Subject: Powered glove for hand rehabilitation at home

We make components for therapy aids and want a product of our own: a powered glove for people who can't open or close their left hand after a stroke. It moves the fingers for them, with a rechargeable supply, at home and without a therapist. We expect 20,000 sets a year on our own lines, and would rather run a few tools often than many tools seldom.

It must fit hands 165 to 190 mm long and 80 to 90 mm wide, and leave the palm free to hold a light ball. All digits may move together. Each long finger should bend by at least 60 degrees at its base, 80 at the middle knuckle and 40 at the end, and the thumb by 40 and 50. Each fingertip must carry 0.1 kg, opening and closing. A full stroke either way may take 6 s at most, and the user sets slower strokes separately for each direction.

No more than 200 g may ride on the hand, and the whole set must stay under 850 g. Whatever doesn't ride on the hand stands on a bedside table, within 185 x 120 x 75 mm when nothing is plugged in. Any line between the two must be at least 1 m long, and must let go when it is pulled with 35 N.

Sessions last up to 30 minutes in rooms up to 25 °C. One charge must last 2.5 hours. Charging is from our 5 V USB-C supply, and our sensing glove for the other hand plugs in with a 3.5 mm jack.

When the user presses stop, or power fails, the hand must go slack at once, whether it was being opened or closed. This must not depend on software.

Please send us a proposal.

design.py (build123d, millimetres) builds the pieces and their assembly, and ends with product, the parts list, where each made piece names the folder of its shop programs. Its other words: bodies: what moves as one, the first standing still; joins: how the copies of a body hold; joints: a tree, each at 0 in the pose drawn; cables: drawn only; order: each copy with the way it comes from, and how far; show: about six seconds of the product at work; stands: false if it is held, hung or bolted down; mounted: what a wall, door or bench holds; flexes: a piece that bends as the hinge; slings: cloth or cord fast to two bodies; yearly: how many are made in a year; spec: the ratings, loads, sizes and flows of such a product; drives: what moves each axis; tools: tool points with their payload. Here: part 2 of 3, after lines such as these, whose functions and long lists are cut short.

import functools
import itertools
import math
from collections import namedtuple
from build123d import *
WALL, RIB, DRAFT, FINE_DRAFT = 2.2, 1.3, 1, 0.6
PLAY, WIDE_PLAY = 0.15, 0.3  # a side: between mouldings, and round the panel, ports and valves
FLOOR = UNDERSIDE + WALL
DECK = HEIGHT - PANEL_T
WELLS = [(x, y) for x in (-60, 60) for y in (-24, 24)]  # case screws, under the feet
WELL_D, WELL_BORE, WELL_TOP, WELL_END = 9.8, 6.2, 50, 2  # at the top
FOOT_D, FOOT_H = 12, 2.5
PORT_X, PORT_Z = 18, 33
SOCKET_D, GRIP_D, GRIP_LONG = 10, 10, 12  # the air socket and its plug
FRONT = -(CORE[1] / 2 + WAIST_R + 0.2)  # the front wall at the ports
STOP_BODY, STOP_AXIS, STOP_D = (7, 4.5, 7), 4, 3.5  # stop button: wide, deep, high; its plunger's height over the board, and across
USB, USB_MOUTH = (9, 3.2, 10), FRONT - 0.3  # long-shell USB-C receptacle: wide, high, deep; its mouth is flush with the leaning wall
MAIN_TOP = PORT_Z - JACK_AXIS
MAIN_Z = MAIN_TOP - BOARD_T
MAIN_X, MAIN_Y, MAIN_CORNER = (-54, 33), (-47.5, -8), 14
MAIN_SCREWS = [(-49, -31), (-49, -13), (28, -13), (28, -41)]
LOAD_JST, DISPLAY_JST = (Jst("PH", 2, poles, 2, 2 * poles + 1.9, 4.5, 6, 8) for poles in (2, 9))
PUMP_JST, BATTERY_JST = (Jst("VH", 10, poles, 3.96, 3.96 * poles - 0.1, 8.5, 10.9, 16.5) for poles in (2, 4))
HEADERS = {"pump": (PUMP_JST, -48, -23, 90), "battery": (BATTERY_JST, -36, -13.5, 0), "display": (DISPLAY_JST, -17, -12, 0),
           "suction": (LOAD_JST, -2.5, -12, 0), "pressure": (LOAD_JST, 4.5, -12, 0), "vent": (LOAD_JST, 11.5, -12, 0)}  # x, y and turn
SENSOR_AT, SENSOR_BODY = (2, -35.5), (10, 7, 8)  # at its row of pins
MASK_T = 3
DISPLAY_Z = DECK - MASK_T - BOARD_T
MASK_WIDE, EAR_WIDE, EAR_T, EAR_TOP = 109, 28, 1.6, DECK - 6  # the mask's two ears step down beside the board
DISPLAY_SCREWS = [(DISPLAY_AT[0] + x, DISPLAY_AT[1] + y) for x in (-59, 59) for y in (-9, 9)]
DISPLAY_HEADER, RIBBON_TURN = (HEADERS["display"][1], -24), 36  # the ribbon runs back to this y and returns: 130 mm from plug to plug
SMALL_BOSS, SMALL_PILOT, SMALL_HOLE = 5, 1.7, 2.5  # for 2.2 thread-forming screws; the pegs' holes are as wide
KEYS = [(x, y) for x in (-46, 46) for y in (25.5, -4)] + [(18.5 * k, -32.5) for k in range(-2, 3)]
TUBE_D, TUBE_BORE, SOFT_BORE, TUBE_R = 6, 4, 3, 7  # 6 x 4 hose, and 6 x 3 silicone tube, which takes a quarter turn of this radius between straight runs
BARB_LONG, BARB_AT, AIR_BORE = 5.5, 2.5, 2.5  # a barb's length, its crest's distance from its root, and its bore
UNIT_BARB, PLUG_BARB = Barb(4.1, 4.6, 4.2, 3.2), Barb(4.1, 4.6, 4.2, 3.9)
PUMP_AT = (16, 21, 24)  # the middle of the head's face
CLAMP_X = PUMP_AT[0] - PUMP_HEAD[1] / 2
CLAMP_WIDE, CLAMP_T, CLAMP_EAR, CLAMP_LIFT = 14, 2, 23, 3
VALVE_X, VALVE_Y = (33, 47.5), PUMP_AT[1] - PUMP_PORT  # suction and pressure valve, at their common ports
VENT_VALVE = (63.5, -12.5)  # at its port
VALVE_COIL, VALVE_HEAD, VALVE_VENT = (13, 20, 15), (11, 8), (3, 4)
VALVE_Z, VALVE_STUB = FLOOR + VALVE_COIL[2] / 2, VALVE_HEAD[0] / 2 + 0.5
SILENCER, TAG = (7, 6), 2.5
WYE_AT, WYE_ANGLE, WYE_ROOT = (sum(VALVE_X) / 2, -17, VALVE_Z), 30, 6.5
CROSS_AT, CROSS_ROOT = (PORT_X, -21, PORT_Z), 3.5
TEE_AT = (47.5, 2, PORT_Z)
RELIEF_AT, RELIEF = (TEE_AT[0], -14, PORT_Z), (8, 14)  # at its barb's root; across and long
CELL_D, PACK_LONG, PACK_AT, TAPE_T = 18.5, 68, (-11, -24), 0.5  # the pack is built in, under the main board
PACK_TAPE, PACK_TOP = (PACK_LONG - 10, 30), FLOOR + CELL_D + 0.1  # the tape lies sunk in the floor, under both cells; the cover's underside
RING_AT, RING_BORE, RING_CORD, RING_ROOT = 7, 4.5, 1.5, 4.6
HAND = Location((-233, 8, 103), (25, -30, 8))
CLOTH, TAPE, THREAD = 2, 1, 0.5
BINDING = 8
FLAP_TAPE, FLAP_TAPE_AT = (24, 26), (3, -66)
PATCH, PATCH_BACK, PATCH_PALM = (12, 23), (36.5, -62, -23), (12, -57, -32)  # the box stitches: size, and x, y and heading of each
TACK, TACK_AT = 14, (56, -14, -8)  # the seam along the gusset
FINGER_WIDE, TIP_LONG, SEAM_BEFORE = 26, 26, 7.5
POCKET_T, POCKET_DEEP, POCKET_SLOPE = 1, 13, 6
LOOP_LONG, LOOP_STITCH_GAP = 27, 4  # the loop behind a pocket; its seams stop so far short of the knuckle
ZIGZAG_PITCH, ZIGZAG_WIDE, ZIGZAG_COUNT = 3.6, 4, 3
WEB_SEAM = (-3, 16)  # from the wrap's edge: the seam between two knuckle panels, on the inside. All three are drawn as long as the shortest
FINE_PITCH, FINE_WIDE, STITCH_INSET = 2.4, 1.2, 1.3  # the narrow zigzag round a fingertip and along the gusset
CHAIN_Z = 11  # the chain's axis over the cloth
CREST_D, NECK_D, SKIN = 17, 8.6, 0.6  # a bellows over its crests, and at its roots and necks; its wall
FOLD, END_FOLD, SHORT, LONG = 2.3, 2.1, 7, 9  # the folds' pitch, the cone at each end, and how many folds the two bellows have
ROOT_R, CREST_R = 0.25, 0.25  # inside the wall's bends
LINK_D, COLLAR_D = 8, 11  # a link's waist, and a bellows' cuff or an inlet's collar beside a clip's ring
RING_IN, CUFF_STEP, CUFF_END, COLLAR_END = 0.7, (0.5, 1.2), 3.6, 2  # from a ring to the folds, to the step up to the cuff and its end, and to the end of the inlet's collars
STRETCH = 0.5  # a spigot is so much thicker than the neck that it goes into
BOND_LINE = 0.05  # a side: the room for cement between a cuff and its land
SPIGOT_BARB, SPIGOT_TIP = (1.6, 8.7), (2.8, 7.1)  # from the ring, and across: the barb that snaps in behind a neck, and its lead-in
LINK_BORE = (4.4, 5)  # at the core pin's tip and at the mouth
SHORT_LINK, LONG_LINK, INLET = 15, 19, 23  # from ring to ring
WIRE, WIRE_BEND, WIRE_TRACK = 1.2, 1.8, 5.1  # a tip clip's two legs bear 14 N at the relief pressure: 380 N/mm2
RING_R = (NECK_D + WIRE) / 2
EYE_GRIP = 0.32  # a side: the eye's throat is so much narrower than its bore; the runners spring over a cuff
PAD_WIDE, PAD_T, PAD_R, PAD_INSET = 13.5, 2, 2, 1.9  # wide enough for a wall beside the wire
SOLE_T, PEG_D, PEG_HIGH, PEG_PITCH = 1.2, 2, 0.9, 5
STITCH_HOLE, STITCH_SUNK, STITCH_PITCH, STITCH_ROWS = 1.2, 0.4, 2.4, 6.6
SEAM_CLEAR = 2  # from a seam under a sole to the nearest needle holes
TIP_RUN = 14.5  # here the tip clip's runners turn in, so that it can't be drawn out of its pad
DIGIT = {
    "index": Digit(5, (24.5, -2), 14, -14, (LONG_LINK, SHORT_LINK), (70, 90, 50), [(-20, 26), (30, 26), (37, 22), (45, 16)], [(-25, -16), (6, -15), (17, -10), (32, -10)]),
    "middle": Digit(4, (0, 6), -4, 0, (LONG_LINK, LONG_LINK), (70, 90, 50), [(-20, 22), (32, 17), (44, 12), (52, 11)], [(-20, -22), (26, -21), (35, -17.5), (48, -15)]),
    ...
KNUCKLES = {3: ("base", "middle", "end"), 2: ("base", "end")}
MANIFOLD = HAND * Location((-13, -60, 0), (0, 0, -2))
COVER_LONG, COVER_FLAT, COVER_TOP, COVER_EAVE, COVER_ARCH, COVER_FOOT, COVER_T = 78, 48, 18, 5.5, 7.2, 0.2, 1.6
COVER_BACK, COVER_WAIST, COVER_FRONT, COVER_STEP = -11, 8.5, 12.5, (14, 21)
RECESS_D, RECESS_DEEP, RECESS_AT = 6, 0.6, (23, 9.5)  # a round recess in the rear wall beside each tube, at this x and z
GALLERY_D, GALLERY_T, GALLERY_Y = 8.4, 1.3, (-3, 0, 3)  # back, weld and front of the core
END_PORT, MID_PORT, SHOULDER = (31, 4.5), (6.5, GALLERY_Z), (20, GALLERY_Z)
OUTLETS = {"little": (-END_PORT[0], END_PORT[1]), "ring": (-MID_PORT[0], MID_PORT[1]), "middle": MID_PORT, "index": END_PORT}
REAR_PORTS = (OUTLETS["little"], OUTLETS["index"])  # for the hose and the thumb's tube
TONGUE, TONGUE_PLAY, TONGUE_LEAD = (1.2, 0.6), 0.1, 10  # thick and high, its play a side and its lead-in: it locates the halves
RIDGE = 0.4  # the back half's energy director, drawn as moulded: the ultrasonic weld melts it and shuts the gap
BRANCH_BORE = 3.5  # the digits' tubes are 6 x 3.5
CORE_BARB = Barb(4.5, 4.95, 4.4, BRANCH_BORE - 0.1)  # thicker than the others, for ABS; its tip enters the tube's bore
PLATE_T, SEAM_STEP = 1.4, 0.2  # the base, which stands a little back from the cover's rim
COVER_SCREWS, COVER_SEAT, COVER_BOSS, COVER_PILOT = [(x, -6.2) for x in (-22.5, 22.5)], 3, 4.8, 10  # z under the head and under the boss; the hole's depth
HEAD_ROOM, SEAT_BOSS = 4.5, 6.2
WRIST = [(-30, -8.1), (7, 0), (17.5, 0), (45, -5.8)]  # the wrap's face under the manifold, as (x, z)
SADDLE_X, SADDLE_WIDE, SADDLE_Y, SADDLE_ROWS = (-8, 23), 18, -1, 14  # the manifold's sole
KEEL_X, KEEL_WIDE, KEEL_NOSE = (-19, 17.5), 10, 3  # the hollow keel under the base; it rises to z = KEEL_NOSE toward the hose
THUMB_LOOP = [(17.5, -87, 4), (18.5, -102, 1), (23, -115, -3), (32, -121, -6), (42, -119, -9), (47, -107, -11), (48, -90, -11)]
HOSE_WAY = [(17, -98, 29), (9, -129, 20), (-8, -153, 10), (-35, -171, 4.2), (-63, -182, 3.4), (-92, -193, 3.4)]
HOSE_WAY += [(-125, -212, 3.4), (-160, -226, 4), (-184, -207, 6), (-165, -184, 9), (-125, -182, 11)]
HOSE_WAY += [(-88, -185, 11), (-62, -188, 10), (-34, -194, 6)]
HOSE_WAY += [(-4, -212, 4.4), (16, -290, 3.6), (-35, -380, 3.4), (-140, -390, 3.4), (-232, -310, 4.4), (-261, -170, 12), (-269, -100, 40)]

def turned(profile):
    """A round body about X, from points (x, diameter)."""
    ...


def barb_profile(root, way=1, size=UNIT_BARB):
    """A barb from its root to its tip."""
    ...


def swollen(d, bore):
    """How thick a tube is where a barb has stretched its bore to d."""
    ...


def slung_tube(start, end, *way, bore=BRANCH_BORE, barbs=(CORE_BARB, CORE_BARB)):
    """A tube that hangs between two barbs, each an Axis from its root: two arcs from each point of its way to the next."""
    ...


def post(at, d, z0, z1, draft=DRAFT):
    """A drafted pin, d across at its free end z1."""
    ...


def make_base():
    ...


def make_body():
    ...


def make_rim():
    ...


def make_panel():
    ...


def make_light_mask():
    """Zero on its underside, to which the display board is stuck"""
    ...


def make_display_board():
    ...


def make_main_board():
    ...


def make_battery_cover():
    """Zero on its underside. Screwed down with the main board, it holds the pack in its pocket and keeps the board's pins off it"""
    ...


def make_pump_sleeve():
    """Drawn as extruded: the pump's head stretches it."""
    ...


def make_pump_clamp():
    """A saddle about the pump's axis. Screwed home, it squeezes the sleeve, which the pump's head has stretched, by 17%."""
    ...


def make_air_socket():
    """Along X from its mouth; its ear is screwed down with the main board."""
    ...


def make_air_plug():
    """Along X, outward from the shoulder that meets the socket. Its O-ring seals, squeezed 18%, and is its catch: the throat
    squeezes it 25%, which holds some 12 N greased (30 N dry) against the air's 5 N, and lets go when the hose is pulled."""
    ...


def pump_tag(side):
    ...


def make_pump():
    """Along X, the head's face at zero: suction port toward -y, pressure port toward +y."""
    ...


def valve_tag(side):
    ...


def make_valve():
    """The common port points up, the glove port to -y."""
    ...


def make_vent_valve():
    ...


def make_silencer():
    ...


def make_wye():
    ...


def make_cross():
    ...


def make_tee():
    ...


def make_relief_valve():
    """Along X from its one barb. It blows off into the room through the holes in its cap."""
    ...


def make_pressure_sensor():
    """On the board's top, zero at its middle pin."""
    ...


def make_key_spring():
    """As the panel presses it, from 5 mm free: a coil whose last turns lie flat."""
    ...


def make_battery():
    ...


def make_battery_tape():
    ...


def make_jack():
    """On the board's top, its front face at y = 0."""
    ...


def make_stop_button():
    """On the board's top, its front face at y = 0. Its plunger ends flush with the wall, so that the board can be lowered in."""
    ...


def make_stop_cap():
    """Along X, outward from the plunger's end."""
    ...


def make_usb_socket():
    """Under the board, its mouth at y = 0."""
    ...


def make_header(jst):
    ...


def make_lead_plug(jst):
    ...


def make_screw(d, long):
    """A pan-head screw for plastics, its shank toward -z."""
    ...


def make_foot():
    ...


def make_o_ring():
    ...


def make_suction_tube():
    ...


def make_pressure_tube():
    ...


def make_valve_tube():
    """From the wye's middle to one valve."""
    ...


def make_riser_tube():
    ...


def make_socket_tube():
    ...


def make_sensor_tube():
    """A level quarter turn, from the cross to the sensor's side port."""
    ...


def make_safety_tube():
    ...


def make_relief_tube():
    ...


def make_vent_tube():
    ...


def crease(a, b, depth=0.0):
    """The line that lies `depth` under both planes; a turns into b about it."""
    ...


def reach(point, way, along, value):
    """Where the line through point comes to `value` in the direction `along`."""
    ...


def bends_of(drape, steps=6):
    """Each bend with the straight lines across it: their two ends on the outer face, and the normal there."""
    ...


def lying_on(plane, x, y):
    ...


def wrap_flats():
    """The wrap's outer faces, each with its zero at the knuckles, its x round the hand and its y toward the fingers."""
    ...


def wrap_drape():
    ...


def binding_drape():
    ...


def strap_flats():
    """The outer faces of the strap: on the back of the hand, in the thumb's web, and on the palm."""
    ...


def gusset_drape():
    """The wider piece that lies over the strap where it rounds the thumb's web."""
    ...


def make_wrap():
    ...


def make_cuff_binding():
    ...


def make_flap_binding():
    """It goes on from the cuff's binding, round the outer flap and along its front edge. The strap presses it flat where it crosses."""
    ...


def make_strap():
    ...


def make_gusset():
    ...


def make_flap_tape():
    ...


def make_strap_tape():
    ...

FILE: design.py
def laid_on(plane, x, y, heading=0):
    """A place on a cloth's face, over the hand's point (x, y), with its y turned by heading."""
    ahead = lying_on(plane, x - math.sin(math.radians(heading)), y + math.cos(math.radians(heading))) - lying_on(plane, x, y)
    return Plane(lying_on(plane, x, y), x_dir=ahead.cross(plane.z_dir), z_dir=plane.z_dir).location


def make_box_stitch():
    with BuildPart() as stitch:
        with BuildSketch():
            RectangleRounded(*PATCH, 1.5)
            RectangleRounded(PATCH[0] - 2 * THREAD, PATCH[1] - 2 * THREAD, 1, mode=Mode.SUBTRACT)
        extrude(amount=THREAD / 2)
    return stitch.part


def zigzag_along(seam, pitch, wide):
    """Thread that swings from side to side of a line on flat cloth."""
    steps = round(2 * seam.length / pitch)
    stitches = [(seam @ (k / steps), Vector(0, 0, 1).cross(seam % (k / steps)), (k % 2 - 0.5) * wide) for k in range(steps + 1)]
    left, right = ([at + across * (swing + side * THREAD * math.hypot(pitch / 2, wide) / pitch) for at, across, swing in stitches] for side in (1, -1))
    with BuildPart() as thread:
        with BuildSketch():
            Polygon(*right, *left[::-1], align=None)
        extrude(amount=THREAD / 2)
    return thread.part


def make_gusset_stitch():
    return zigzag_along(Edge.make_line((0, -TACK / 2), (0, TACK / 2)), FINE_PITCH, FINE_WIDE)


def make_zigzag():
    half = ZIGZAG_COUNT * ZIGZAG_PITCH / 2
    return zigzag_along(Edge.make_line((-half, 0), (half, 0)), ZIGZAG_PITCH, ZIGZAG_WIDE)


def make_cuff_stitch():
    """The zigzag that holds the binding, all round the wrist."""
    rulings = [ruling for bend in bends_of(binding_drape(), steps=12) for ruling in bend.rulings]
    seam = Wire.make_polygon([b for _, b, _ in rulings], close=False)
    steps, sections = round(2 * seam.length / ZIGZAG_PITCH), []
    for k in range(steps + 1):
        at = seam @ (k / steps)
        a, b, normal = min(rulings, key=lambda ruling: (ruling[1] - at).length)
        across = (a - b).normalized()
        near = at + across * (THREAD + k % 2 * BINDING / 3)
        far = near + across * 2 * THREAD
        sections.append(Face(Wire.make_polygon([near, far, far + normal * THREAD / 2, near + normal * THREAD / 2])))
    with BuildPart() as thread:
        loft(sections, ruled=True)
    return thread.part


def seam_of(flat):
    """The ends of the wrap's front edge on one of its flats."""
    bends = bends_of(wrap_drape())
    return bends[flat - 1].rulings[-1][1], bends[flat].rulings[0][1]


def zigzag_places():
    places = []
    for name, count in (("little", 1), ("ring", 2), ("middle", 2), ("index", 3), ("thumb", 1)):
        flat = DIGIT[name].flat
        a, b = seam_of(flat)
        middle = (a + b) / 2 if count < 3 else a + (b - a).normalized() * (count * ZIGZAG_COUNT * ZIGZAG_PITCH / 2 - 1)
        places += [Plane(middle, x_dir=b - a, z_dir=wrap_flats()[flat].z_dir).location * Pos((k - (count - 1) / 2) * ZIGZAG_COUNT * ZIGZAG_PITCH, 0) for k in range(count)]
    return places


def make_web_stitch():
    return zigzag_along(Edge.make_line(*[(x, 0) for x in WEB_SEAM]), FINE_PITCH, FINE_WIDE)


def web_place(fingers):
    """Inside the glove, where two fingers' cloth meets at the wrap's edge."""
    flat = DIGIT[fingers[0]].flat
    a, b = wrap_flats()[flat:flat + 2]
    line = crease(a, b, CLOTH)
    return Plane(reach(line.position, line.direction, Vector(0, 1, 0), seam_of(flat)[1].Y), x_dir=line.direction, z_dir=-a.z_dir - b.z_dir).location


def digit_place(name):
    """A digit's frame on the hand: zero on the cloth over its base knuckle, x toward its tip, z out of its back."""
    digit = DIGIT[name]
    return wrap_flats()[digit.flat].location * Location(digit.at, 90 - digit.spread)


def span(folds):
    """A bellows' length from ring to ring."""
    return (folds - 1) * FOLD + 2 * (END_FOLD + RING_IN)


END_SEAM, TIP = span(LONG) / 2 + SEAM_BEFORE, span(LONG) / 2 + TIP_LONG  # from the end knuckle


def knuckles_of(name):
    """For each knuckle of a digit: x of its axis, and its bellows' folds."""
    links = DIGIT[name].links
    folds = [SHORT] * len(links) + [LONG]
    places = [0]
    for long, before, after in zip(links, folds, folds[1:]):
        places.append(places[-1] + span(before) / 2 + long + span(after) / 2)
    return list(zip(places, folds))


def digit_panel(name, knuckle):
    digit, flats, to_digit = DIGIT[name], wrap_flats(), digit_place(name).inverse()
    seams = [x - span(folds) / 2 - SEAM_BEFORE for x, folds in knuckles_of(name)[1:]]
    local = lambda p: (to_digit * Pos(p)).position
    with BuildPart() as panel:
        with BuildSketch():
            with BuildLine():
                left, right = ([*edge, (seams[-1], side * FINGER_WIDE / 2)] for edge, side in ((digit.left, 1), (digit.right, -1)))
                for edge in (left, right):
                    Line(*edge[:2])
                    Spline(*edge[1:], tangents=(Vector(edge[2]) - Vector(edge[1]), (1, 0)))
                Line(left[0], right[0])
                Line(left[-1], right[-1])
            make_face()
        extrude(amount=CLOTH, dir=(0, 0, -1))
        a, b = map(local, seam_of(digit.flat))
        split(bisect_by=Plane(a, z_dir=Vector(0, 0, 1).cross(b - a)))
        for other in (digit.flat - 1, digit.flat + 1):  # it ends where its neighbour's cloth begins
            if name != "thumb" and other in [d.flat for n, d in DIGIT.items() if n != "thumb"]:
                line = crease(flats[digit.flat], flats[other])
                a, b = local(line.position), local(line.position + line.direction)
                split(bisect_by=Plane(a, z_dir=(b - a).cross(Vector(0, 0, -1))))
        if knuckle > 0:
            split(bisect_by=Plane.YZ.offset(seams[knuckle - 1]))
        if knuckle < len(seams) - 1:
            split(bisect_by=Plane.YZ.offset(seams[knuckle]), keep=Keep.BOTTOM)
    return panel.part


def make_index_knuckle_panel():
    return digit_panel("index", 0)


def make_index_finger_panel():
    return digit_panel("index", 1)


def make_middle_knuckle_panel():
    return digit_panel("middle", 0)


def make_middle_finger_panel():
    return digit_panel("middle", 1)


def make_ring_knuckle_panel():
    return digit_panel("ring", 0)


def make_ring_finger_panel():
    return digit_panel("ring", 1)


def make_little_knuckle_panel():
    return digit_panel("little", 0)


def make_thumb_knuckle_panel():
    return digit_panel("thumb", 0)


def make_end_panel():
    """Zero over the end knuckle, as for its stitching, the pocket and the loop."""
    with BuildPart() as panel:
        with BuildSketch():
            SlotOverall(2 * TIP, FINGER_WIDE)
            split(bisect_by=Plane.YZ.offset(-END_SEAM))
        extrude(amount=-CLOTH)
    return panel.part


def make_edge_stitch():
    """The pocket's seam: down both sides of a fingertip and round it."""
    side, turn = FINGER_WIDE / 2 - STITCH_INSET, TIP - FINGER_WIDE / 2
    with BuildLine() as seam:
        Line((0, -side), (turn, -side))
        ThreePointArc((turn, -side), (turn + side, 0), (turn, side))
        Line((turn, side), (0, side))
    return zigzag_along(seam.wire(), FINE_PITCH, FINE_WIDE)


def make_loop_stitch():
    return zigzag_along(Edge.make_line((-LOOP_LONG, 0), (-LOOP_STITCH_GAP, 0)), FINE_PITCH, FINE_WIDE)


def finger_form(inset):
    """The fingertip that a pocket is drawn over: round at its tip, and deeper toward the hand."""
    radius = FINGER_WIDE / 2 - 0.5 - inset
    tip = TIP - FINGER_WIDE / 2
    with BuildPart() as form:
        with BuildSketch(Plane((tip, 0, -CLOTH)) * Rot(0, -POCKET_SLOPE, 0) * Pos(-40, 0, inset - POCKET_DEEP)):
            SlotCenterToCenter(80, 2 * radius)
        extrude(amount=30)
        fillet(form.faces().sort_by(Axis.Z)[0].edges(), radius - 1)
    return form.part


def palm_cloth(side):
    """The cloth under a digit, ahead of the slit at its end knuckle or behind it."""
    with BuildPart() as cloth:
        add(finger_form(0))
        add(finger_form(POCKET_T), mode=Mode.SUBTRACT)
        split(bisect_by=Plane.XY.offset(-CLOTH), keep=Keep.BOTTOM)
        split(bisect_by=Plane.YZ.offset(-LOOP_LONG))
        split(bisect_by=Plane.YZ, keep=side)
    return cloth.part


def make_pocket():
    return palm_cloth(Keep.TOP)


def make_finger_loop():
    return palm_cloth(Keep.BOTTOM)


# ================================================================ glove: bellows chains, each piece along X
RING_SIDE = WIRE / 2 + 0.1  # from the inlet's rear ring to its collars


def fold_line(folds, wall):
    """From neck to neck, `wall` under a bellows' outer face: round roots and crests, and straight flanks between them."""
    root, crest = ROOT_R + wall, CREST_R + SKIN - wall
    low, high = NECK_D / 2 + ROOT_R, CREST_D / 2 - SKIN - CREST_R
    with BuildLine() as line:
        for step in range(1 - folds, folds, 2):
            x, shoulders = step * FOLD / 2, []
            for side in (-1, 1):
                run = END_FOLD if side * step == folds - 1 else FOLD / 2
                slope = math.atan2(high - low, run) + math.asin((root + crest) / math.hypot(high - low, run))
                out, centre = Vector(side * math.sin(slope), math.cos(slope)), Vector(x + side * run, low)
                shoulders.append(Vector(x, high) + out * crest)
                TangentArc(centre - (0, root), centre - out * root, tangent=(-side, 0))
                Line(centre - out * root, shoulders[-1])
            ThreePointArc(shoulders[0], (x, high + crest), shoulders[1])
    return line.edges()


def bellows_form(folds, wall=0, beyond=0):
    """A bellows as a solid, less `wall` all round: the folds, and at each end a neck for the clip's ring and a cuff, run out `beyond` its end."""
    ring, end = span(folds) / 2, CUFF_END + beyond
    neck = [(-RING_IN, NECK_D), (CUFF_STEP[0] + 0.6 * wall, NECK_D), (CUFF_STEP[1] + 0.6 * wall, COLLAR_D), (end, COLLAR_D)]
    with BuildPart() as form:
        with BuildSketch():
            with BuildLine():
                add(fold_line(folds, wall))
                for side in (-1, 1):
                    Polyline(*[(side * (ring + x), d / 2 - wall) for x, d in neck], (side * (ring + end), 0))
                Line((-ring - end, 0), (ring + end, 0))
            make_face()
        revolve(axis=Axis.X)
    return form.part


def bellows(folds):
    """Zero in the middle. Each ring lies between a cuff and the end fold, and takes both push and pull. Nothing stands inside the folds:
    opening ends where their roots close on each other, some 12 degrees past straight."""
    with BuildPart() as body:
        add(bellows_form(folds))
        add(bellows_form(folds, SKIN, beyond=1), mode=Mode.SUBTRACT)
    return body.part


def make_short_bellows():
    return bellows(SHORT)


def make_long_bellows():
    return bellows(LONG)


def spigot(ring, way):
    """The end that takes a bellows at the ring x = ring, from the land under the cuff to its tip. The cuff is cemented all round to land and step,
    which seals it. The stem stretches the neck, which centres the cuff and keeps the cement out of the folds; the step stops it as the barb
    snaps in behind the neck. Barb and wall together are too thick to come back through the clip's eye"""
    land, stem = COLLAR_D - 2 * (SKIN + BOND_LINE), NECK_D - 2 * SKIN + STRETCH
    (at, crest), step = SPIGOT_BARB, [x + 0.9 * SKIN for x in CUFF_STEP]
    profile = [(-CUFF_END, land), (-step[1], land), (-step[0], stem), (at - 0.3, stem), (at, crest), (at + 0.2, crest), SPIGOT_TIP]
    return [(ring + way * x, d) for x, d in profile]


def link_bores(long):
    """From the link's middle to each mouth."""
    return [[(long / 2, LINK_BORE[0]), (mouth, LINK_BORE[1])] for mouth in (-SPIGOT_TIP[0], long + SPIGOT_TIP[0])]


def link(long):
    """Zero at its rear ring."""
    waist = [(CUFF_END + 1.4, LINK_D + 0.4), (long / 2, LINK_D), (long - CUFF_END - 1.4, LINK_D + 0.4)]
    rear, front = link_bores(long)
    return turned(spigot(0, -1)[::-1] + waist + spigot(long, 1) + front[::-1] + rear[1:])


def make_short_link():
    return link(SHORT_LINK)


def make_long_link():
    return link(LONG_LINK)


def inlet_bore():
    """From the barb's tip to the spigot's."""
    return [(-COLLAR_END - BARB_LONG, AIR_BORE), (COLLAR_END, AIR_BORE + 0.2), (COLLAR_END + 2, LINK_BORE[0]), (INLET + SPIGOT_TIP[0], LINK_BORE[1])]


def make_inlet():
    """Zero at its rear ring, which lies between two collars; the tube butts against the first."""
    taper = [(COLLAR_END + 0.6, LINK_D - 0.8), (INLET - CUFF_END - 1.4, LINK_D + 0.6)]
    collar = [(RING_SIDE, NECK_D), (RING_SIDE, COLLAR_D), (COLLAR_END - 0.3, COLLAR_D), (COLLAR_END, COLLAR_D - 0.6)]
    return turned(barb_profile(-COLLAR_END, -1, CORE_BARB)[::-1] + mirrored(collar) + taper + spigot(INLET, 1) + inlet_bore()[::-1])


def tip_plug_bore():
    return [(CUFF_END - 0.5, 0), (CUFF_END - 0.5, LINK_BORE[0]), (-SPIGOT_TIP[0], LINK_BORE[1])]


def make_tip_plug():
    """Zero at the last ring."""
    dome = [(CUFF_END + 0.7, COLLAR_D - 1.4), (CUFF_END + 1.2, COLLAR_D - 4.6), (CUFF_END + 1.3, 0)]
    return turned(spigot(0, -1)[::-1] + dome + tip_plug_bore())


RUNNER_Z = SOLE_T + WIRE / 2


def eye(x, way, runner):
    """The wire from one runner up round a neck at x and down to the other. The runners leave toward `runner` along X."""
    foot, turn = Vector(0, WIRE_TRACK, RUNNER_Z), math.asin(1 - EYE_GRIP / (RING_R + WIRE_BEND))
    out = Vector(0, math.sin(turn), -math.cos(turn))
    ring, centre = Vector(0, 0, CHAIN_Z) + out * RING_R, Vector(0, 0, CHAIN_Z) + out * (RING_R + WIRE_BEND)
    leg = (centre - foot).normalized().rotate(Axis.X, math.degrees(math.asin(WIRE_BEND / (centre - foot).length)))
    knee, heel = foot + leg * (centre - foot).dot(leg), foot + leg * WIRE_BEND
    at = lambda p, side, dx=0: Vector(x + dx, side * way * p.Y, p.Z)
    lean = lambda side: Vector(0, side * way * leg.Y, leg.Z)
    with BuildLine() as wire:
        for side in (1, -1):
            TangentArc(at(heel, side), at(foot, side, runner * WIRE_BEND), tangent=-lean(side))
            Line(at(heel, side), at(knee, side))
            TangentArc(at(knee, side), at(ring, side), tangent=lean(side))
        ThreePointArc(at(ring, 1), (x, 0, CHAIN_Z + RING_R), at(ring, -1))
    return wire.edges()


def clip_path(long):
    """One wire: two eyes `long` apart on two runners, its ends meeting under the pad. Without `long`, the tip's single eye."""
    runner = lambda side, a, b: Edge.make_line((a, side * WIRE_TRACK, RUNNER_Z), (b, side * WIRE_TRACK, RUNNER_Z))
    if not long:
        with BuildLine(Plane.XY.offset(RUNNER_Z)) as hooks:
            for side in (1, -1):
                FilletPolyline((WIRE_BEND, side * WIRE_TRACK), (TIP_RUN, side * WIRE_TRACK), (TIP_RUN, side * 0.3), radius=WIRE_BEND)
        return Wire([*eye(0, 1, 1), *hooks.edges()])
    return Wire([*eye(0, 1, 1), *eye(long, 1, -1), runner(-1, WIRE_BEND, long - WIRE_BEND), runner(1, WIRE_BEND, long / 2 - 0.3), runner(1, long / 2 + 0.3, long - WIRE_BEND)])


def clip(long):
    path = clip_path(long)
    with BuildPart() as wire:
        with BuildSketch(Plane(path @ 0, z_dir=path % 0)):
            Circle(WIRE / 2)
        sweep(path=path)
    return wire.part


def make_inlet_clip():
    return clip(INLET)


def make_short_clip():
    return clip(SHORT_LINK)


def make_long_clip():
    return clip(LONG_LINK)


def make_tip_clip():
    return clip(0)


def pad_plane(long, z):
    """In the middle of a clip's pad. The tip's pad is as long as a long link's."""
    return Plane(((long or LONG_LINK) / 2, 0, z))


def pad_outline(long, z):
    with BuildSketch(pad_plane(long, z)) as outline:
        RectangleRounded((long or LONG_LINK) - 2 * PAD_INSET, PAD_WIDE, PAD_R)
    return outline.sketch


def stitch_grooves(ends, y, rows, middle, clear=STITCH_PITCH / 2):
    """Two rows of needle holes between a sole's ends, from `clear` each side of x = middle outward, and the grooves that the thread lies in."""
    rooms = [abs(end - middle) - clear - STITCH_HOLE + 0.1 for end in ends]
    xs = sorted(middle + side * (clear + k * STITCH_PITCH) for side, room in zip((-1, 1), rooms) for k in range(int(room / STITCH_PITCH) + 1))
    with BuildSketch() as holes:
        with Locations(*[(x, y) for x in xs]), GridLocations(0, rows, 1, 2):
            Circle(STITCH_HOLE / 2)
    with BuildSketch() as grooves:
        with Locations(((xs[0] + xs[-1]) / 2, y)), GridLocations(0, rows, 1, 2):
            SlotCenterToCenter(xs[-1] - xs[0], STITCH_HOLE + 0.2)
    return holes.sketch, grooves.sketch


def sole(long):
    """It is sewn to the flat cloth first, before a pocket lies under it or a chain over it; the pad hides its stitches.
    Where a seam crosses under it, it is sewn through four holes or more on each side and carries the bellows' push over the seam"""
    holes, grooves = stitch_grooves((PAD_INSET, long - PAD_INSET), 0, STITCH_ROWS, long - SEAM_BEFORE, SEAM_CLEAR)
    with BuildPart() as plate:
        extrude(pad_outline(long, 0), amount=SOLE_T)
        extrude(holes, amount=SOLE_T, mode=Mode.SUBTRACT)
        extrude(Pos(Z=SOLE_T) * grooves, amount=-STITCH_SUNK, mode=Mode.SUBTRACT)
        add([post(((long + side * PEG_PITCH) / 2, 0), PEG_D - 0.3, SOLE_T, SOLE_T + PEG_HIGH, draft=10) for side in (-1, 1)])
    return plate.part


def make_inlet_sole():
    return sole(INLET)


def make_short_sole():
    return sole(SHORT_LINK)


def make_long_sole():
    return sole(LONG_LINK)


def pad_grooves(long):
    """The wire's bed: two grooves right through a pad, which meet inside the tip's; and the holes for the sole's pegs."""
    run = long + WIRE_BEND if long else TIP_RUN
    with BuildPart() as bed:
        with BuildSketch(Plane.XY.offset(SOLE_T)):
            RectangleRounded(2 * run + WIRE, 2 * WIRE_TRACK + WIRE, WIRE_BEND + WIRE / 2)
            RectangleRounded(2 * run - WIRE, 2 * WIRE_TRACK - WIRE, WIRE_BEND - WIRE / 2, mode=Mode.SUBTRACT)
        with BuildSketch(pad_plane(long, SOLE_T)):
            with GridLocations(PEG_PITCH, 0, 2, 1):
                Circle(PEG_D / 2 + 0.1)
        extrude(amount=WIRE)
    return bed.part


def pad(long):
    """It is cemented to its sole over a clip's runners, which lie in its grooves; the clip's legs bear on its ends."""
    with BuildPart() as plate:
        extrude(pad_outline(long, SOLE_T), amount=PAD_T)
        fillet(plate.edges().group_by(Axis.Z)[-1], 0.5)
        add(pad_grooves(long), mode=Mode.SUBTRACT)
    return plate.part


def make_inlet_pad():
    return pad(INLET)


def make_short_pad():
    return pad(SHORT_LINK)


def make_long_pad():
    return pad(LONG_LINK)


def make_tip_pad():
    return pad(0)


# ================================================================ glove: manifold and tubes
def mirrored(points):
    return [(-x, v) for x, v in points[::-1]] + points


def cover_skin(inset):
    """The arched cover, or the room in it, run out well below its rim."""
    end, low = COVER_LONG / 2 - inset, COVER_FOOT - 2
    slope = math.atan2(COVER_TOP - COVER_EAVE, (COVER_LONG - COVER_FLAT) / 2)
    corner, top, step = COVER_FLAT / 2 - inset * math.tan(slope / 2), COVER_TOP - inset, [x + inset / 4 for x in COVER_STEP]
    with BuildPart() as skin:
        with BuildSketch(Plane.XY.offset(low)) as plan:
            Polygon(*mirrored([(step[0], COVER_WAIST - inset), (step[1], COVER_FRONT - inset), (end, COVER_FRONT - inset), (end, COVER_BACK + inset)])[::-1], align=None)
            fillet(plan.vertices(), 5 - inset)
        extrude(amount=COVER_TOP - low + 1, taper=DRAFT)
        with BuildSketch(Plane.XZ) as arch:
            Polygon(*mirrored([(corner, top), (corner + (top - low) / math.tan(slope), low)])[::-1], align=None)
            fillet(arch.vertices().group_by(Axis.Y)[-1], 8 - inset)
        extrude(amount=COVER_LONG / 2, both=True, mode=Mode.INTERSECT)
        fillet([e for e in skin.edges() if min(v.Z for v in e.vertices()) > low + 1], 2.4 - inset)
    return skin.part


def below(line):
    """All that lies under a line of points (x, z)."""
    with BuildPart() as room:
        with BuildSketch(Plane.XZ):
            Polygon((line[0][0], -40), (line[-1][0], -40), *line[::-1], align=None)
        extrude(amount=COVER_LONG, both=True)
    return room.part


def under_cover(drop=0.0):
    """What lies below the cover's arched rim, or `drop` further down."""
    return below(mirrored([(x - drop / 3, z - drop) for x, z in ((SHOULDER[0] - 3, COVER_ARCH), (END_PORT[0] - 5, COVER_FOOT), (COVER_LONG, COVER_FOOT))]))


def under_sole(lift=0.0):
    """What lies below the wrap's face, or `lift` further up."""
    return below([(x, z + lift) for x, z in WRIST])


def cover_notches():
    """The tubes, already on the core's barbs, pass up into notches that clear their swollen ends: four in the front wall, two in the back."""
    notches, wide = [], round(swollen(CORE_BARB.crest, BRANCH_BORE) + 2 * PLAY, 1)
    for ports, way in ((OUTLETS.values(), -1), (REAR_PORTS, 1)):
        with BuildPart() as notch:
            for x, z in ports:
                with BuildSketch(Plane.XZ):
                    with Locations((x, z)):
                        Circle(wide / 2)
                        Trapezoid(wide + 0.8, 14, 88.3, align=(Align.CENTER, Align.MAX))
                extrude(amount=way * (COVER_FRONT + 0.5))
        notches += notch.solids()
    return notches


def cover_recesses(long):
    x, z = RECESS_AT
    return [Solid.make_cone(RECESS_D / 2, RECESS_D / 2 + long / 20, long, Plane((side * x, COVER_BACK + RECESS_DEEP, z), z_dir=(0, -1, 0))) for side in (-1, 1)]


def make_manifold_cover():
    with BuildPart() as cover:
        add(cover_skin(0))
        add([cover_skin(COVER_T), under_cover()], mode=Mode.SUBTRACT)
        add(cover_notches() + cover_recesses(COVER_T), mode=Mode.SUBTRACT)
        with BuildPart():  # two bosses for the base's screws, each on a rib against which the hose pulls the core
            for x, y in COVER_SCREWS:
                add(post((x, y), SMALL_BOSS, COVER_TOP, COVER_BOSS, FINE_DRAFT))
                with BuildSketch(Plane((x, GALLERY_Y[0] - PLAY, COVER_BOSS + 0.5))):
                    Rectangle(RIB - 0.3, GALLERY_Y[0] - COVER_BACK, align=(Align.CENTER, Align.MAX))
                extrude(amount=COVER_TOP - COVER_BOSS, taper=-FINE_DRAFT)
            add(cover_skin(COVER_T / 2), mode=Mode.INTERSECT)
            add([post(at, SMALL_PILOT - 0.15, COVER_BOSS, COVER_BOSS + COVER_PILOT, FINE_DRAFT) for at in COVER_SCREWS], mode=Mode.SUBTRACT)
    return cover.part


def head_rooms():
    return [post(at, HEAD_ROOM, COVER_FOOT - 2 * PLATE_T, COVER_SEAT, FINE_DRAFT) for at in COVER_SCREWS]


def keel_outline(inset, z, start=KEEL_X[0]):
    with BuildSketch(Plane(((start + KEEL_X[1]) / 2, SADDLE_Y, z))) as outline:
        RectangleRounded(KEEL_X[1] - start - 2 * inset, KEEL_WIDE - 2 * inset, 2.5 - inset)
    return outline.sketch


def make_manifold_base():
    """It shuts the cover from below. Its keel is cemented to the sole, and carries a tug on the hose there at 20 N/mm2 at most."""
    heel = (SADDLE_X[0], WRIST[0][1] * (WRIST[1][0] - SADDLE_X[0]) / (WRIST[1][0] - WRIST[0][0]) + SOLE_T)
    with BuildPart() as base:
        add(cover_skin(SEAM_STEP))
        add(under_cover(), mode=Mode.INTERSECT)
        add([post(at, SEAT_BOSS - 0.1, COVER_FOOT - PLATE_T, COVER_BOSS, FINE_DRAFT) for at in COVER_SCREWS])
        with BuildSketch(Plane.XY.offset(COVER_FOOT)):  # a lip inside each end of the cover
            with GridLocations(COVER_LONG - 2 * (COVER_T + PLAY) - RIB, 0, 2, 1):
                Rectangle(RIB, KEEL_WIDE)
        extrude(amount=RIB, taper=5)
        add(under_cover(PLATE_T), mode=Mode.SUBTRACT)
        with BuildPart():  # the keel
            extrude(keel_outline(0, COVER_ARCH), amount=-2 * COVER_ARCH, taper=FINE_DRAFT)
            extrude(keel_outline(PLATE_T, COVER_ARCH), amount=-2 * COVER_ARCH, taper=-FINE_DRAFT, mode=Mode.SUBTRACT)
            add(under_cover(PLATE_T / 2), mode=Mode.INTERSECT)
            add([under_sole(SOLE_T), below([(KEEL_X[0] - 1, KEEL_NOSE), heel])], mode=Mode.SUBTRACT)
        add(head_rooms(), mode=Mode.SUBTRACT)
        with Locations(*[(*at, COVER_BOSS) for at in COVER_SCREWS]):
            Hole(SMALL_HOLE / 2)
    return base.part


def make_manifold_sole():
    """Sewn to the flat wrap first, in two rows; the hardest tug on the hose asks 9 N of a stitch. Its island enters the base's keel"""
    middle, long = (sum(SADDLE_X) / 2, SADDLE_Y), SADDLE_X[1] - SADDLE_X[0]
    holes, grooves = stitch_grooves(SADDLE_X, SADDLE_Y, SADDLE_ROWS, middle[0])
    with BuildPart() as plate:
        with BuildSketch():
            with Locations(middle):
                RectangleRounded(long, SADDLE_WIDE, PAD_R)
        extrude(amount=COVER_ARCH, both=True)
        add(under_sole(SOLE_T), mode=Mode.INTERSECT)
        with BuildPart():
            extrude(keel_outline(PLATE_T + PLAY, 0, SADDLE_X[0]), amount=COVER_ARCH, both=True)
            add(under_sole(SOLE_T + PEG_HIGH), mode=Mode.INTERSECT)
        with BuildPart(mode=Mode.SUBTRACT):
            extrude(grooves, amount=COVER_ARCH, both=True)
            add(under_sole(SOLE_T - STITCH_SUNK), mode=Mode.SUBTRACT)
        extrude(holes, amount=COVER_ARCH, both=True, mode=Mode.SUBTRACT)
        add(under_sole(), mode=Mode.SUBTRACT)
    return plate.part


def gallery(grow, y):
    """The outline of the arched air gallery, seen from the wrist."""
    line = mirrored([SHOULDER, END_PORT])
    with BuildSketch(Plane.XZ.offset(-y)) as outline:
        for a, b in zip(line, line[1:]):
            SlotCenterPoint((Vector(a) + Vector(b)) / 2, b, GALLERY_D + 2 * grow)
    return outline.sketch


def gallery_room(face, ports):
    """The air in one half of the core, from the weld to the tips of its barbs. The back half's wall carries the tongue."""
    weld = GALLERY_Y[1]
    way = Vector(0, math.copysign(1, face - weld), 0)
    with BuildPart() as room:
        extrude(gallery(-GALLERY_T - TONGUE[0] * (face < weld), weld), amount=abs(face - weld) - GALLERY_T, dir=way)
        add([Solid.make_cone(AIR_BORE / 2 + 0.09, AIR_BORE / 2, abs(face - weld) + BARB_LONG, Plane((x, weld, z), z_dir=way)) for x, z in ports])
    return room.part


def core_half(rim, face, ports):
    """Half of the core: a tray from its rim to its face, with barbs on that face"""
    way = Vector(0, face - rim, 0)
    nipple = turned([(0, 0), *barb_profile(0, size=CORE_BARB), (BARB_LONG, 0)])
    with BuildPart() as half:
        extrude(gallery(0, rim), amount=way.length, dir=way)
        with Locations(*[Plane((x, face, z), x_dir=way, z_dir=(0, 0, 1)) for x, z in ports]):
            add(nipple)
        add(gallery_room(face, ports), mode=Mode.SUBTRACT)
    return half.part


def make_manifold_front():
    return core_half(*GALLERY_Y[1:], OUTLETS.values())


def make_manifold_back():
    rim = GALLERY_Y[1] - RIDGE
    with BuildPart() as half:
        for inset, taper, mode in ((RIDGE / 2, 30, Mode.ADD), (2 * RIDGE, -30, Mode.SUBTRACT)):
            extrude(gallery(-inset, rim), amount=-RIDGE, taper=taper, mode=mode)
        add(core_half(rim, GALLERY_Y[0], REAR_PORTS))
        with BuildPart():
            extrude(gallery(-GALLERY_T - TONGUE_PLAY, rim), amount=-RIDGE - TONGUE[1], taper=TONGUE_LEAD)
            extrude(gallery(-GALLERY_T - TONGUE[0], rim), amount=-RIDGE - TONGUE[1], mode=Mode.SUBTRACT)
    return half.part


def inlet_barb(name):
    return Axis((-span(SHORT) / 2 - INLET - COLLAR_END, 0, CHAIN_Z), (-1, 0, 0)).located(HAND * digit_place(name))


def manifold_barb(port, way):
    return Axis((port[0], GALLERY_Y[1 + way], port[1]), (0, way, 0)).located(MANIFOLD)


def make_finger_tube(name):
    return slung_tube(manifold_barb(OUTLETS[name], 1), inlet_barb(name))


def make_thumb_tube():
    return slung_tube(manifold_barb(REAR_PORTS[1], -1), inlet_barb("thumb"), *[(HAND * Pos(p)).position for p in THUMB_LOOP])


def make_hose():
    plug = Axis((PORT_X, FRONT - GRIP_LONG, PORT_Z), (0, -1, 0))
    return slung_tube(plug, manifold_barb(REAR_PORTS[0], -1), *HOSE_WAY, bore=TUBE_BORE, barbs=(PLUG_BARB, CORE_BARB))


# ================================================================ places
Knuckle = namedtuple("Knuckle", "digit number name place folds link sole")  # link: what follows its bellows; 0 is the tip plug


def all_knuckles():
    rows = []
    for digit, sizes in DIGIT.items():
        along = knuckles_of(digit)
        for number, ((x, folds), name, long) in enumerate(zip(along, KNUCKLES[len(along)], (*sizes.links, 0))):
            rows.append(Knuckle(digit, number, f"{digit} {name}", HAND * digit_place(digit) * Pos(X=x), folds, long, long or LONG_LINK))
    return rows


def knuckles(**like):
    return [k for k in ALL_KNUCKLES if all(getattr(k, key) == value for key, value in like.items())]


def front_ring(k):
    """On the cloth, under the ring at the front of a knuckle's bellows."""
    return k.place * Pos(X=span(k.folds) / 2)


def inlet_ring(k):
    return k.place * Pos(X=-span(k.folds) / 2 - INLET)


ALL_KNUCKLES = all_knuckles()
RAISED = Pos(Z=CHAIN_Z)
UPSIDE_DOWN = Rot(X=180)
VALVES = {"suction": Pos(VALVE_X[0], VALVE_Y, VALVE_Z), "pressure": Pos(VALVE_X[1], VALVE_Y, VALVE_Z), "vent": Pos(*VENT_VALVE, VALVE_Z)}
PLUG_PLACE = Location((PORT_X, FRONT, PORT_Z), (0, 0, -90))
SOCKETS = {name: Location((x, y, MAIN_TOP), turn) for name, (_, x, y, turn) in HEADERS.items()} | {"panel": Pos(*DISPLAY_HEADER, DISPLAY_Z) * UPSIDE_DOWN}

ON_BACK, ON_PALM = (HAND * laid_on(strap_flats()[side], *at) for side, at in ((0, PATCH_BACK), (2, PATCH_PALM)))
ON_FLAP = HAND * laid_on(wrap_flats()[-1], *FLAP_TAPE_AT)
RIBBON_ENDS = ("display", "panel")

if __name__ == "__main__":
    screw, small_screw, foot = make_screw(2.9, 9.5), make_screw(2.2, 6.5), make_foot()
    valve, silencer, valve_tube, zigzag, loop_stitch = make_valve(), make_silencer(), make_valve_tube(), make_zigzag(), make_loop_stitch()
    assembly = Compound(children=[
        make_base(),  # Base-1
        make_body(),  # Body-1
        make_rim(),  # Rim-1
        Pos(Z=DECK) * make_panel(),  # Panel-1
        Pos(Z=DECK - MASK_T) * make_light_mask(),  # Light mask-1
        Pos(Z=DISPLAY_Z) * make_display_board(),  # Display board-1
        *[Pos(*at, DECK - MASK_T) * make_key_spring() for at in KEYS],  # Key spring
        *[Pos(*at, EAR_TOP - EAR_T) * UPSIDE_DOWN * small_screw for at in DISPLAY_SCREWS],  # Display screw
        Pos(Z=MAIN_Z) * make_main_board(),  # Main board-1
        *[Pos(*at, MAIN_TOP) * make_screw(2.9, 13) for at in MAIN_SCREWS[:-1]],  # Board screw
        Location((PORT_X, FRONT, PORT_Z), (0, 0, 90)) * make_air_socket(),  # Air socket-1
        Pos(*MAIN_SCREWS[-1], PORT_Z + 1) * make_screw(2.9, 19),  # Socket screw-1
        Pos(-PORT_X, MAIN_Y[0], MAIN_TOP) * make_jack(),  # Jack-1
        Pos(0, MAIN_Y[0], MAIN_TOP) * make_stop_button(),  # Stop button-1
        Location((0, FRONT, MAIN_TOP + STOP_AXIS), (0, 0, -90)) * make_stop_cap(),  # Stop cap-1
        Pos(-PORT_X, USB_MOUTH, MAIN_Z) * make_usb_socket(),  # USB socket-1
        Pos(*SENSOR_AT, MAIN_TOP) * make_pressure_sensor(),  # Pressure sensor-1
        *[SOCKETS[name] * make_header(LOAD_JST) for name in VALVES],  # Load header
        *[SOCKETS[name] * make_lead_plug(LOAD_JST) for name in VALVES],  # Load plug
        SOCKETS["pump"] * make_header(PUMP_JST),  # Pump header-1
        SOCKETS["pump"] * make_lead_plug(PUMP_JST),  # Pump plug-1
        SOCKETS["battery"] * make_header(BATTERY_JST),  # Battery header-1
        SOCKETS["battery"] * make_lead_plug(BATTERY_JST),  # Battery plug-1
        *[SOCKETS[name] * make_header(DISPLAY_JST) for name in RIBBON_ENDS],  # Display header
        *[SOCKETS[name] * make_lead_plug(DISPLAY_JST) for name in RIBBON_ENDS],  # Display plug
        Pos(*PACK_AT, FLOOR) * make_battery_tape(),  # Battery tape-1
        Pos(*PACK_AT, FLOOR) * make_battery(),  # Battery-1
        Pos(Z=PACK_TOP) * make_battery_cover(),  # Battery cover-1
        Pos(PUMP_AT) * make_pump(),  # Pump-1
        Pos(CLAMP_X, *PUMP_AT[1:]) * make_pump_sleeve(),  # Pump sleeve-1
        Pos(CLAMP_X, *PUMP_AT[1:]) * make_pump_clamp(),  # Pump clamp-1
        *[Pos(CLAMP_X, PUMP_AT[1] + side * CLAMP_EAR, PUMP_AT[2] + CLAMP_LIFT + CLAMP_T) * screw for side in (-1, 1)],  # Clamp screw
        VALVES["suction"] * valve,  # Suction valve-1
        VALVES["pressure"] * valve,  # Pressure valve-1
        VALVES["vent"] * make_vent_valve(),  # Vent valve-1
        *[place * Location((0, VALVE_HEAD[1] / 2 + VALVE_COIL[1], 0), 90) * silencer for place in VALVES.values()],  # Silencer
        Pos(WYE_AT) * make_wye(),  # Wye-1
        Pos(CROSS_AT) * make_cross(),  # Cross-1
        Pos(TEE_AT) * make_tee(),  # Tee-1
        Location(RELIEF_AT, (0, 0, -90)) * make_relief_valve(),  # Relief valve-1
        make_suction_tube(),  # Suction tube-1
        make_pressure_tube(),  # Pressure tube-1
        *[Pos(WYE_AT) * Rot(Y=turn) * valve_tube for turn in (180, 0)],  # Valve tube
        make_riser_tube(),  # Riser tube-1
        make_socket_tube(),  # Socket tube-1
        make_sensor_tube(),  # Sensor tube-1
        make_safety_tube(),  # Safety tube-1
        make_relief_tube(),  # Relief tube-1
        make_vent_tube(),  # Vent tube-1
        *[Pos(*at, WELL_TOP - WELL_END) * UPSIDE_DOWN * screw for at in WELLS],  # Case screw
        *[Pos(*at, FOOT_H) * foot for at in WELLS],  # Foot
        PLUG_PLACE * make_air_plug(),  # Air plug-1
        PLUG_PLACE * Location((-RING_AT, 0, 0), (0, 90, 0)) * make_o_ring(),  # O-ring-1
        make_hose(),  # Hose-1
        HAND * make_wrap(),  # Wrap-1
        HAND * make_cuff_binding(),  # Cuff binding-1
        HAND * make_cuff_stitch(),  # Cuff stitch-1
        HAND * make_flap_binding(),  # Flap binding-1
        ON_FLAP * make_flap_tape(),  # Flap tape-1
        HAND * make_strap(),  # Strap-1
        HAND * make_gusset(),  # Gusset-1
        HAND * laid_on(gusset_drape().flats[0], *TACK_AT) * make_gusset_stitch(),  # Gusset stitch-1
        ON_BACK * Pos(Z=-CLOTH - TAPE) * make_strap_tape(),  # Strap tape-1
        *[place * make_box_stitch() for place in (ON_BACK, ON_PALM)],  # Box stitch
        *[HAND * place * zigzag for place in zigzag_places()],  # Zigzag
        *[HAND * web_place(fingers) * make_web_stitch() for fingers in itertools.pairwise(OUTLETS)],  # Web stitch
        HAND * digit_place("index") * make_index_knuckle_panel(),  # Index knuckle panel-1
        HAND * digit_place("index") * make_index_finger_panel(),  # Index finger panel-1
        HAND * digit_place("middle") * make_middle_knuckle_panel(),  # Middle knuckle panel-1
        HAND * digit_place("middle") * make_middle_finger_panel(),  # Middle finger panel-1
        HAND * digit_place("ring") * make_ring_knuckle_panel(),  # Ring knuckle panel-1
        HAND * digit_place("ring") * make_ring_finger_panel(),  # Ring finger panel-1
        HAND * digit_place("little") * make_little_knuckle_panel(),  # Little knuckle panel-1
        HAND * digit_place("thumb") * make_thumb_knuckle_panel(),  # Thumb knuckle panel-1
        *[k.place * make_end_panel() for k in knuckles(link=0)],  # End panel
        *[k.place * make_edge_stitch() for k in knuckles(link=0)],  # Edge stitch
        *[k.place * make_pocket() for k in knuckles(link=0)],  # Pocket
        *[k.place * make_finger_loop() for k in knuckles(link=0)],  # Finger loop
        *[k.place * Pos(Y=side * (FINGER_WIDE / 2 - STITCH_INSET)) * loop_stitch for k in knuckles(link=0) for side in (-1, 1)],  # Loop stitch
        *[k.place * RAISED * make_short_bellows() for k in knuckles(folds=SHORT)],  # Short bellows
        *[k.place * RAISED * make_long_bellows() for k in knuckles(folds=LONG)],  # Long bellows
        *[inlet_ring(k) * RAISED * make_inlet() for k in knuckles(number=0)],  # Inlet
        *[inlet_ring(k) * make_inlet_clip() for k in knuckles(number=0)],  # Inlet clip
        *[inlet_ring(k) * make_inlet_pad() for k in knuckles(number=0)],  # Inlet pad
        *[inlet_ring(k) * make_inlet_sole() for k in knuckles(number=0)],  # Inlet sole
        *[front_ring(k) * RAISED * make_short_link() for k in knuckles(link=SHORT_LINK)],  # Short link
        *[front_ring(k) * make_short_clip() for k in knuckles(link=SHORT_LINK)],  # Short clip
        *[front_ring(k) * make_short_pad() for k in knuckles(link=SHORT_LINK)],  # Short pad
        *[front_ring(k) * make_short_sole() for k in knuckles(sole=SHORT_LINK)],  # Short sole
        *[front_ring(k) * RAISED * make_long_link() for k in knuckles(link=LONG_LINK)],  # Long link
        *[front_ring(k) * make_long_clip() for k in knuckles(link=LONG_LINK)],  # Long clip
        *[front_ring(k) * make_long_pad() for k in knuckles(link=LONG_LINK)],  # Long pad
        *[front_ring(k) * make_long_sole() for k in knuckles(sole=LONG_LINK)],  # Long sole
        *[front_ring(k) * RAISED * make_tip_plug() for k in knuckles(link=0)],  # Tip plug
        *[front_ring(k) * make_tip_clip() for k in knuckles(link=0)],  # Tip clip
        *[front_ring(k) * make_tip_pad() for k in knuckles(link=0)],  # Tip pad
        MANIFOLD * make_manifold_front(),  # Manifold front-1
        MANIFOLD * make_manifold_back(),  # Manifold back-1
        MANIFOLD * make_manifold_cover(),  # Manifold cover-1
        MANIFOLD * make_manifold_base(),  # Manifold base-1
        *[MANIFOLD * Pos(*at, COVER_SEAT) * UPSIDE_DOWN * small_screw for at in COVER_SCREWS],  # Manifold screw
        MANIFOLD * make_manifold_sole(),  # Manifold sole-1
        make_finger_tube("index"),  # Index tube-1
        make_finger_tube("middle"),  # Middle tube-1
        make_finger_tube("ring"),  # Ring tube-1
        make_finger_tube("little"),  # Little tube-1
        make_thumb_tube(),  # Thumb tube-1
    ])


# ================================================================ the product
def copies(piece, count):
    return [f"{piece}-{n + 1}" for n in range(count)]


def copy_at(k, piece, **like):
    """The name of the copy of a piece that belongs to knuckle k."""
    return f"{piece}-{knuckles(**like).index(k) + 1}"


def bellows_at(k):
    return copy_at(k, "Short bellows" if k.folds == SHORT else "Long bellows", folds=k.folds)


def panel_at(k):
    return f"{k.digit.capitalize()} {('knuckle', 'finger')[k.number]} panel-1" if k.link else copy_at(k, "End panel", link=0)


def anchor_after(k):
    """The link or tip plug on the front neck of a knuckle's bellows, its clip, its pad and its sole."""
    size = {SHORT_LINK: "Short", LONG_LINK: "Long", 0: "Tip"}
    return [*[copy_at(k, f"{size[k.link]} {piece}", link=k.link) for piece in ("link" if k.link else "plug", "clip", "pad")], copy_at(k, f"{size[k.sole]} sole", sole=k.sole)]


def anchor_before(k):
    if k.number:
        return anchor_after(*knuckles(digit=k.digit, number=k.number - 1))
    return [copy_at(k, piece, number=0) for piece in ("Inlet", "Inlet clip", "Inlet pad", "Inlet sole")]


def anchors_of(digit):
    row = knuckles(digit=digit)
    return [anchor_before(row[0]), *map(anchor_after, row)]


def body_before(k):
    return knuckles(digit=k.digit, number=k.number - 1)[0].name if k.number else "hand"


def fingertip(k):
    """What is sewn to an end panel ahead of its knuckle: pocket and stitching."""
    return [copy_at(k, piece, link=0) for piece in ("Pocket", "Edge stitch")]


def loop_at(k):
    """What is sewn to it behind its knuckle: the loop and its two seams."""
    number = knuckles(link=0).index(k)
    return [f"Finger loop-{number + 1}", *copies("Loop stitch", 2 * len(DIGIT))[2 * number:2 * number + 2]]


def phalanx(k):
    """What moves with one bone of a digit. Panels and bellows span two bones: a panel is counted to the outer one, a bellows to the inner."""
    beyond = knuckles(digit=k.digit, number=k.number + 1)
    ahead = [name for next_one in beyond for name in (bellows_at(next_one), *([] if next_one.link else loop_at(next_one)))]
    return [panel_at(k), *anchor_after(k), *(ahead or fingertip(k))]


def chain_joins(k):
    (rear, rear_clip, rear_pad, rear_sole), (front, front_clip, front_pad, front_sole) = anchor_before(k), anchor_after(k)
    joins = [[end, bellows_at(k), "glue"] for end in (rear, front)] + [[wire, bellows_at(k), "snap"] for wire in (rear_clip, front_clip)]
    joins += [[front_pad, front_sole, "glue"], [front_sole, panel_at(k), "sew"]]
    if k.number:
        joins += [[rear_sole, panel_at(k), "sew"], [panel_at(*knuckles(name=body_before(k))), panel_at(k), "sew"]]
    else:
        joins += [[rear_sole, "Wrap-1", "sew"], [panel_at(k), "Wrap-1", "sew"], [rear_clip, rear, "snap"], [rear_pad, rear_sole, "glue"],
                  [f"{k.digit.capitalize()} tube-1", rear, "press"]]
    if not k.link:
        joins += [[name, panel_at(k), "sew"] for name in (*fingertip(k), *loop_at(k))] + [[loop_at(k)[0], fingertip(k)[0], "sew"]]
        joins += [[name, panel_at(*knuckles(name=body_before(k))), "sew"] for name in loop_at(k)]
    return joins


def put(*names, way=(0, 0, 1), travel=80):
    return {"put": list(names), "from": list(way), "travel": travel}


def laid(*names, how="threaded"):
    """Soft things with no straight way in. A tube is bent and pushed on its barbs, cloth is laid round the hand form and sewn"""
    return {"put": list(names), "in_place": how}


def direction(place, *way):
    return tuple((place * Pos(*way)).position - place.position)


def point(place, *at):
    return list((place * Pos(*at)).position)


def chain_steps(digit):
    """A digit's chain is pressed together from the inlet to the tip, with a ring of polyurethane cement on each land: the folds go solid, root
    on root, and push each neck over its barb. Once cured, and with its clips and pads on, its inlet is pushed into the tube's free end,
    and the pads are cemented onto their soles."""
    row, anchors = knuckles(digit=digit), anchors_of(digit)
    ahead, up, aside = (Vector(direction(row[0].place, *way)) for way in ((1, 0, 0), (0, 0, 1), (0, 1, 0)))
    steps = [{"put": [anchors[0][0]]}]
    for k in row:
        steps += [put(bellows_at(k), way=ahead, travel=15), put(anchor_after(k)[0], way=ahead, travel=20)]
    steps += [laid(wire, how="opened") for _, wire, _, _ in anchors]  # sprung over the collars from above; the wire takes no set
    steps += [{"put": [plate], "path": [list(up * 1.5), list(aside * 25)]} for _, _, plate, _ in anchors]
    return [{"group": f"{digit} chain", "steps": steps}, {"put": [f"@{digit} chain"], "path": [list(up * PEG_HIGH), list(ahead * 7), list(up * 40)]}]


def lead(colour, *way, d=1.2):
    return {"d": d, "finish": f"{colour} plastic", "through": [["hand", list(at), list(heading)] for at, heading in way]}


def pole(name, number):
    """Where a wire leaves its plug, and which way."""
    jst = HEADERS.get(name, HEADERS["display"])[0]
    return point(SOCKETS[name], (number - (jst.poles + 1) / 2) * jst.pitch, 0, jst.mated), direction(SOCKETS[name], 0, 0, 1)


def pump_lead(colour, number, side):
    """It arches back from its plug and down to its tag."""
    (x, y, z), up = pole("pump", number)
    tag = Vector(PUMP_AT) + pump_tag(side) - (0, TAG / 2, 0)
    x_down, y_down = tag.X - 3, 5 * side
    return lead(colour, ((x, y, z), up), ((x - 1, (y + y_down) / 2, z + 7.5 + 1.5 * side), (0, 1, 0)), ((x_down, y_down, z - 2), (0, 0, -1)),
                ((x_down, y_down + 4, tag.Z + 2), (0, 1, -0.8)), (tag, (0, 1, 0)), d=1.6)


def valve_lead(colour, name, number):
    lane = 1.5 * (number + 2 * (2 - list(VALVES).index(name)))
    tag = point(VALVES[name], *valve_tag(2 * number - 3))
    return lead(colour, pole(name, number), ((22, lane - 10, 47), (1, 0.5, 0)), ((tag[0] - 4, tag[1] - 9 + lane / 2, 46), (0.8, 1, -0.2)),
                ((tag[0], tag[1], 36), (0, 0, -1)), (tag, (0, 0, -1)))


def battery_lead(colour, number):
    (x, y, z), up = pole("battery", number)
    back = PACK_AT[1] + CELL_D
    return lead(colour, ((x, y, z), up), ((x, (y + 1) / 2, z + 7), (0, 1, 0)), ((x, 1, z), (0, 0, -1)),
                ((x, 1, 20), (0, 0, -1)), ((x, back, FLOOR + CELL_D / 2), (0, -1, 0)), d=1.6)


def display_lead(number):
    """One wire of the ribbon. It lies in a long loop over the motor, so that the lid can be plugged in while it lies beside the case."""
    ((x, y, z), up), (end, _) = pole("display", number), pole("panel", number)
    low, high = z + 6, z + 16
    return lead("red" if number == 1 else "grey", ((x, y, z), up), ((x, y + 6, low), (0, 1, 0)), ((x, RIBBON_TURN, low), (0, 1, 0)),
                ((x, RIBBON_TURN + 5, low + 5), up), ((x, RIBBON_TURN, high), (0, -1, 0)), ((x, y + 16, high), (0, -1, 0)),
                ((x, end[1] + 5, end[2] - 5), (0, -1, 0)), (end, up), d=1)


def made(piece, material, finish, **more):
    return {piece: {"folder": piece.lower().replace(" ", "_"), "material": material, "finish": finish, **more}}


def bought(name, finish, material, grams, *pieces, **more):
    return {piece: {"bought": name, "finish": finish, "material": material, "grams": grams, **more} for piece in pieces}


WHITE, BLACK, ORANGE = "#f1eef2 plastic", "#1b1b1d plastic", "#f28a10 fabric"
PANELS = sorted({panel_at(k).rsplit("-", 1)[0] for k in ALL_KNUCKLES})
SIZES = ("Inlet", "Short", "Long", "Tip")
UNIT_TUBES = {"Suction tube-1": ("Pump-1", "Suction valve-1"), "Pressure tube-1": ("Pump-1", "Pressure valve-1"), "Valve tube-1": ("Wye-1", "Suction valve-1"),
              "Valve tube-2": ("Wye-1", "Pressure valve-1"), "Riser tube-1": ("Wye-1", "Cross-1"), "Socket tube-1": ("Cross-1", "Air socket-1"),
              "Sensor tube-1": ("Cross-1", "Pressure sensor-1"), "Safety tube-1": ("Cross-1", "Tee-1"),
              "Relief tube-1": ("Tee-1", "Relief valve-1"), "Vent tube-1": ("Tee-1", "Vent valve-1")}
ON_MAIN = [*copies("Load header", 3), "Pump header-1", "Battery header-1", "Display header-1", "Jack-1", "Stop button-1", "Pressure sensor-1"]
LEAD_PLUGS = [*copies("Load plug", 3), "Pump plug-1", "Battery plug-1", *copies("Display plug", 2)]
SILENCED = {f"{name.capitalize()} valve-1": silencer for name, silencer in zip(VALVES, copies("Silencer", len(VALVES)))}
KEY_SPRINGS = copies("Key spring", len(KEYS))
OUT_OF_WALL = [[0, 2.7, 0], [0, 0.9, 7], [0, 2.5, 10], [0, 0, 40]]  # back from the ports, then up along the leaning wall
ZIGZAGS = copies("Zigzag", len(zigzag_places()))
WEBS = dict(zip(copies("Web stitch", len(OUTLETS) - 1), itertools.pairwise(OUTLETS)))
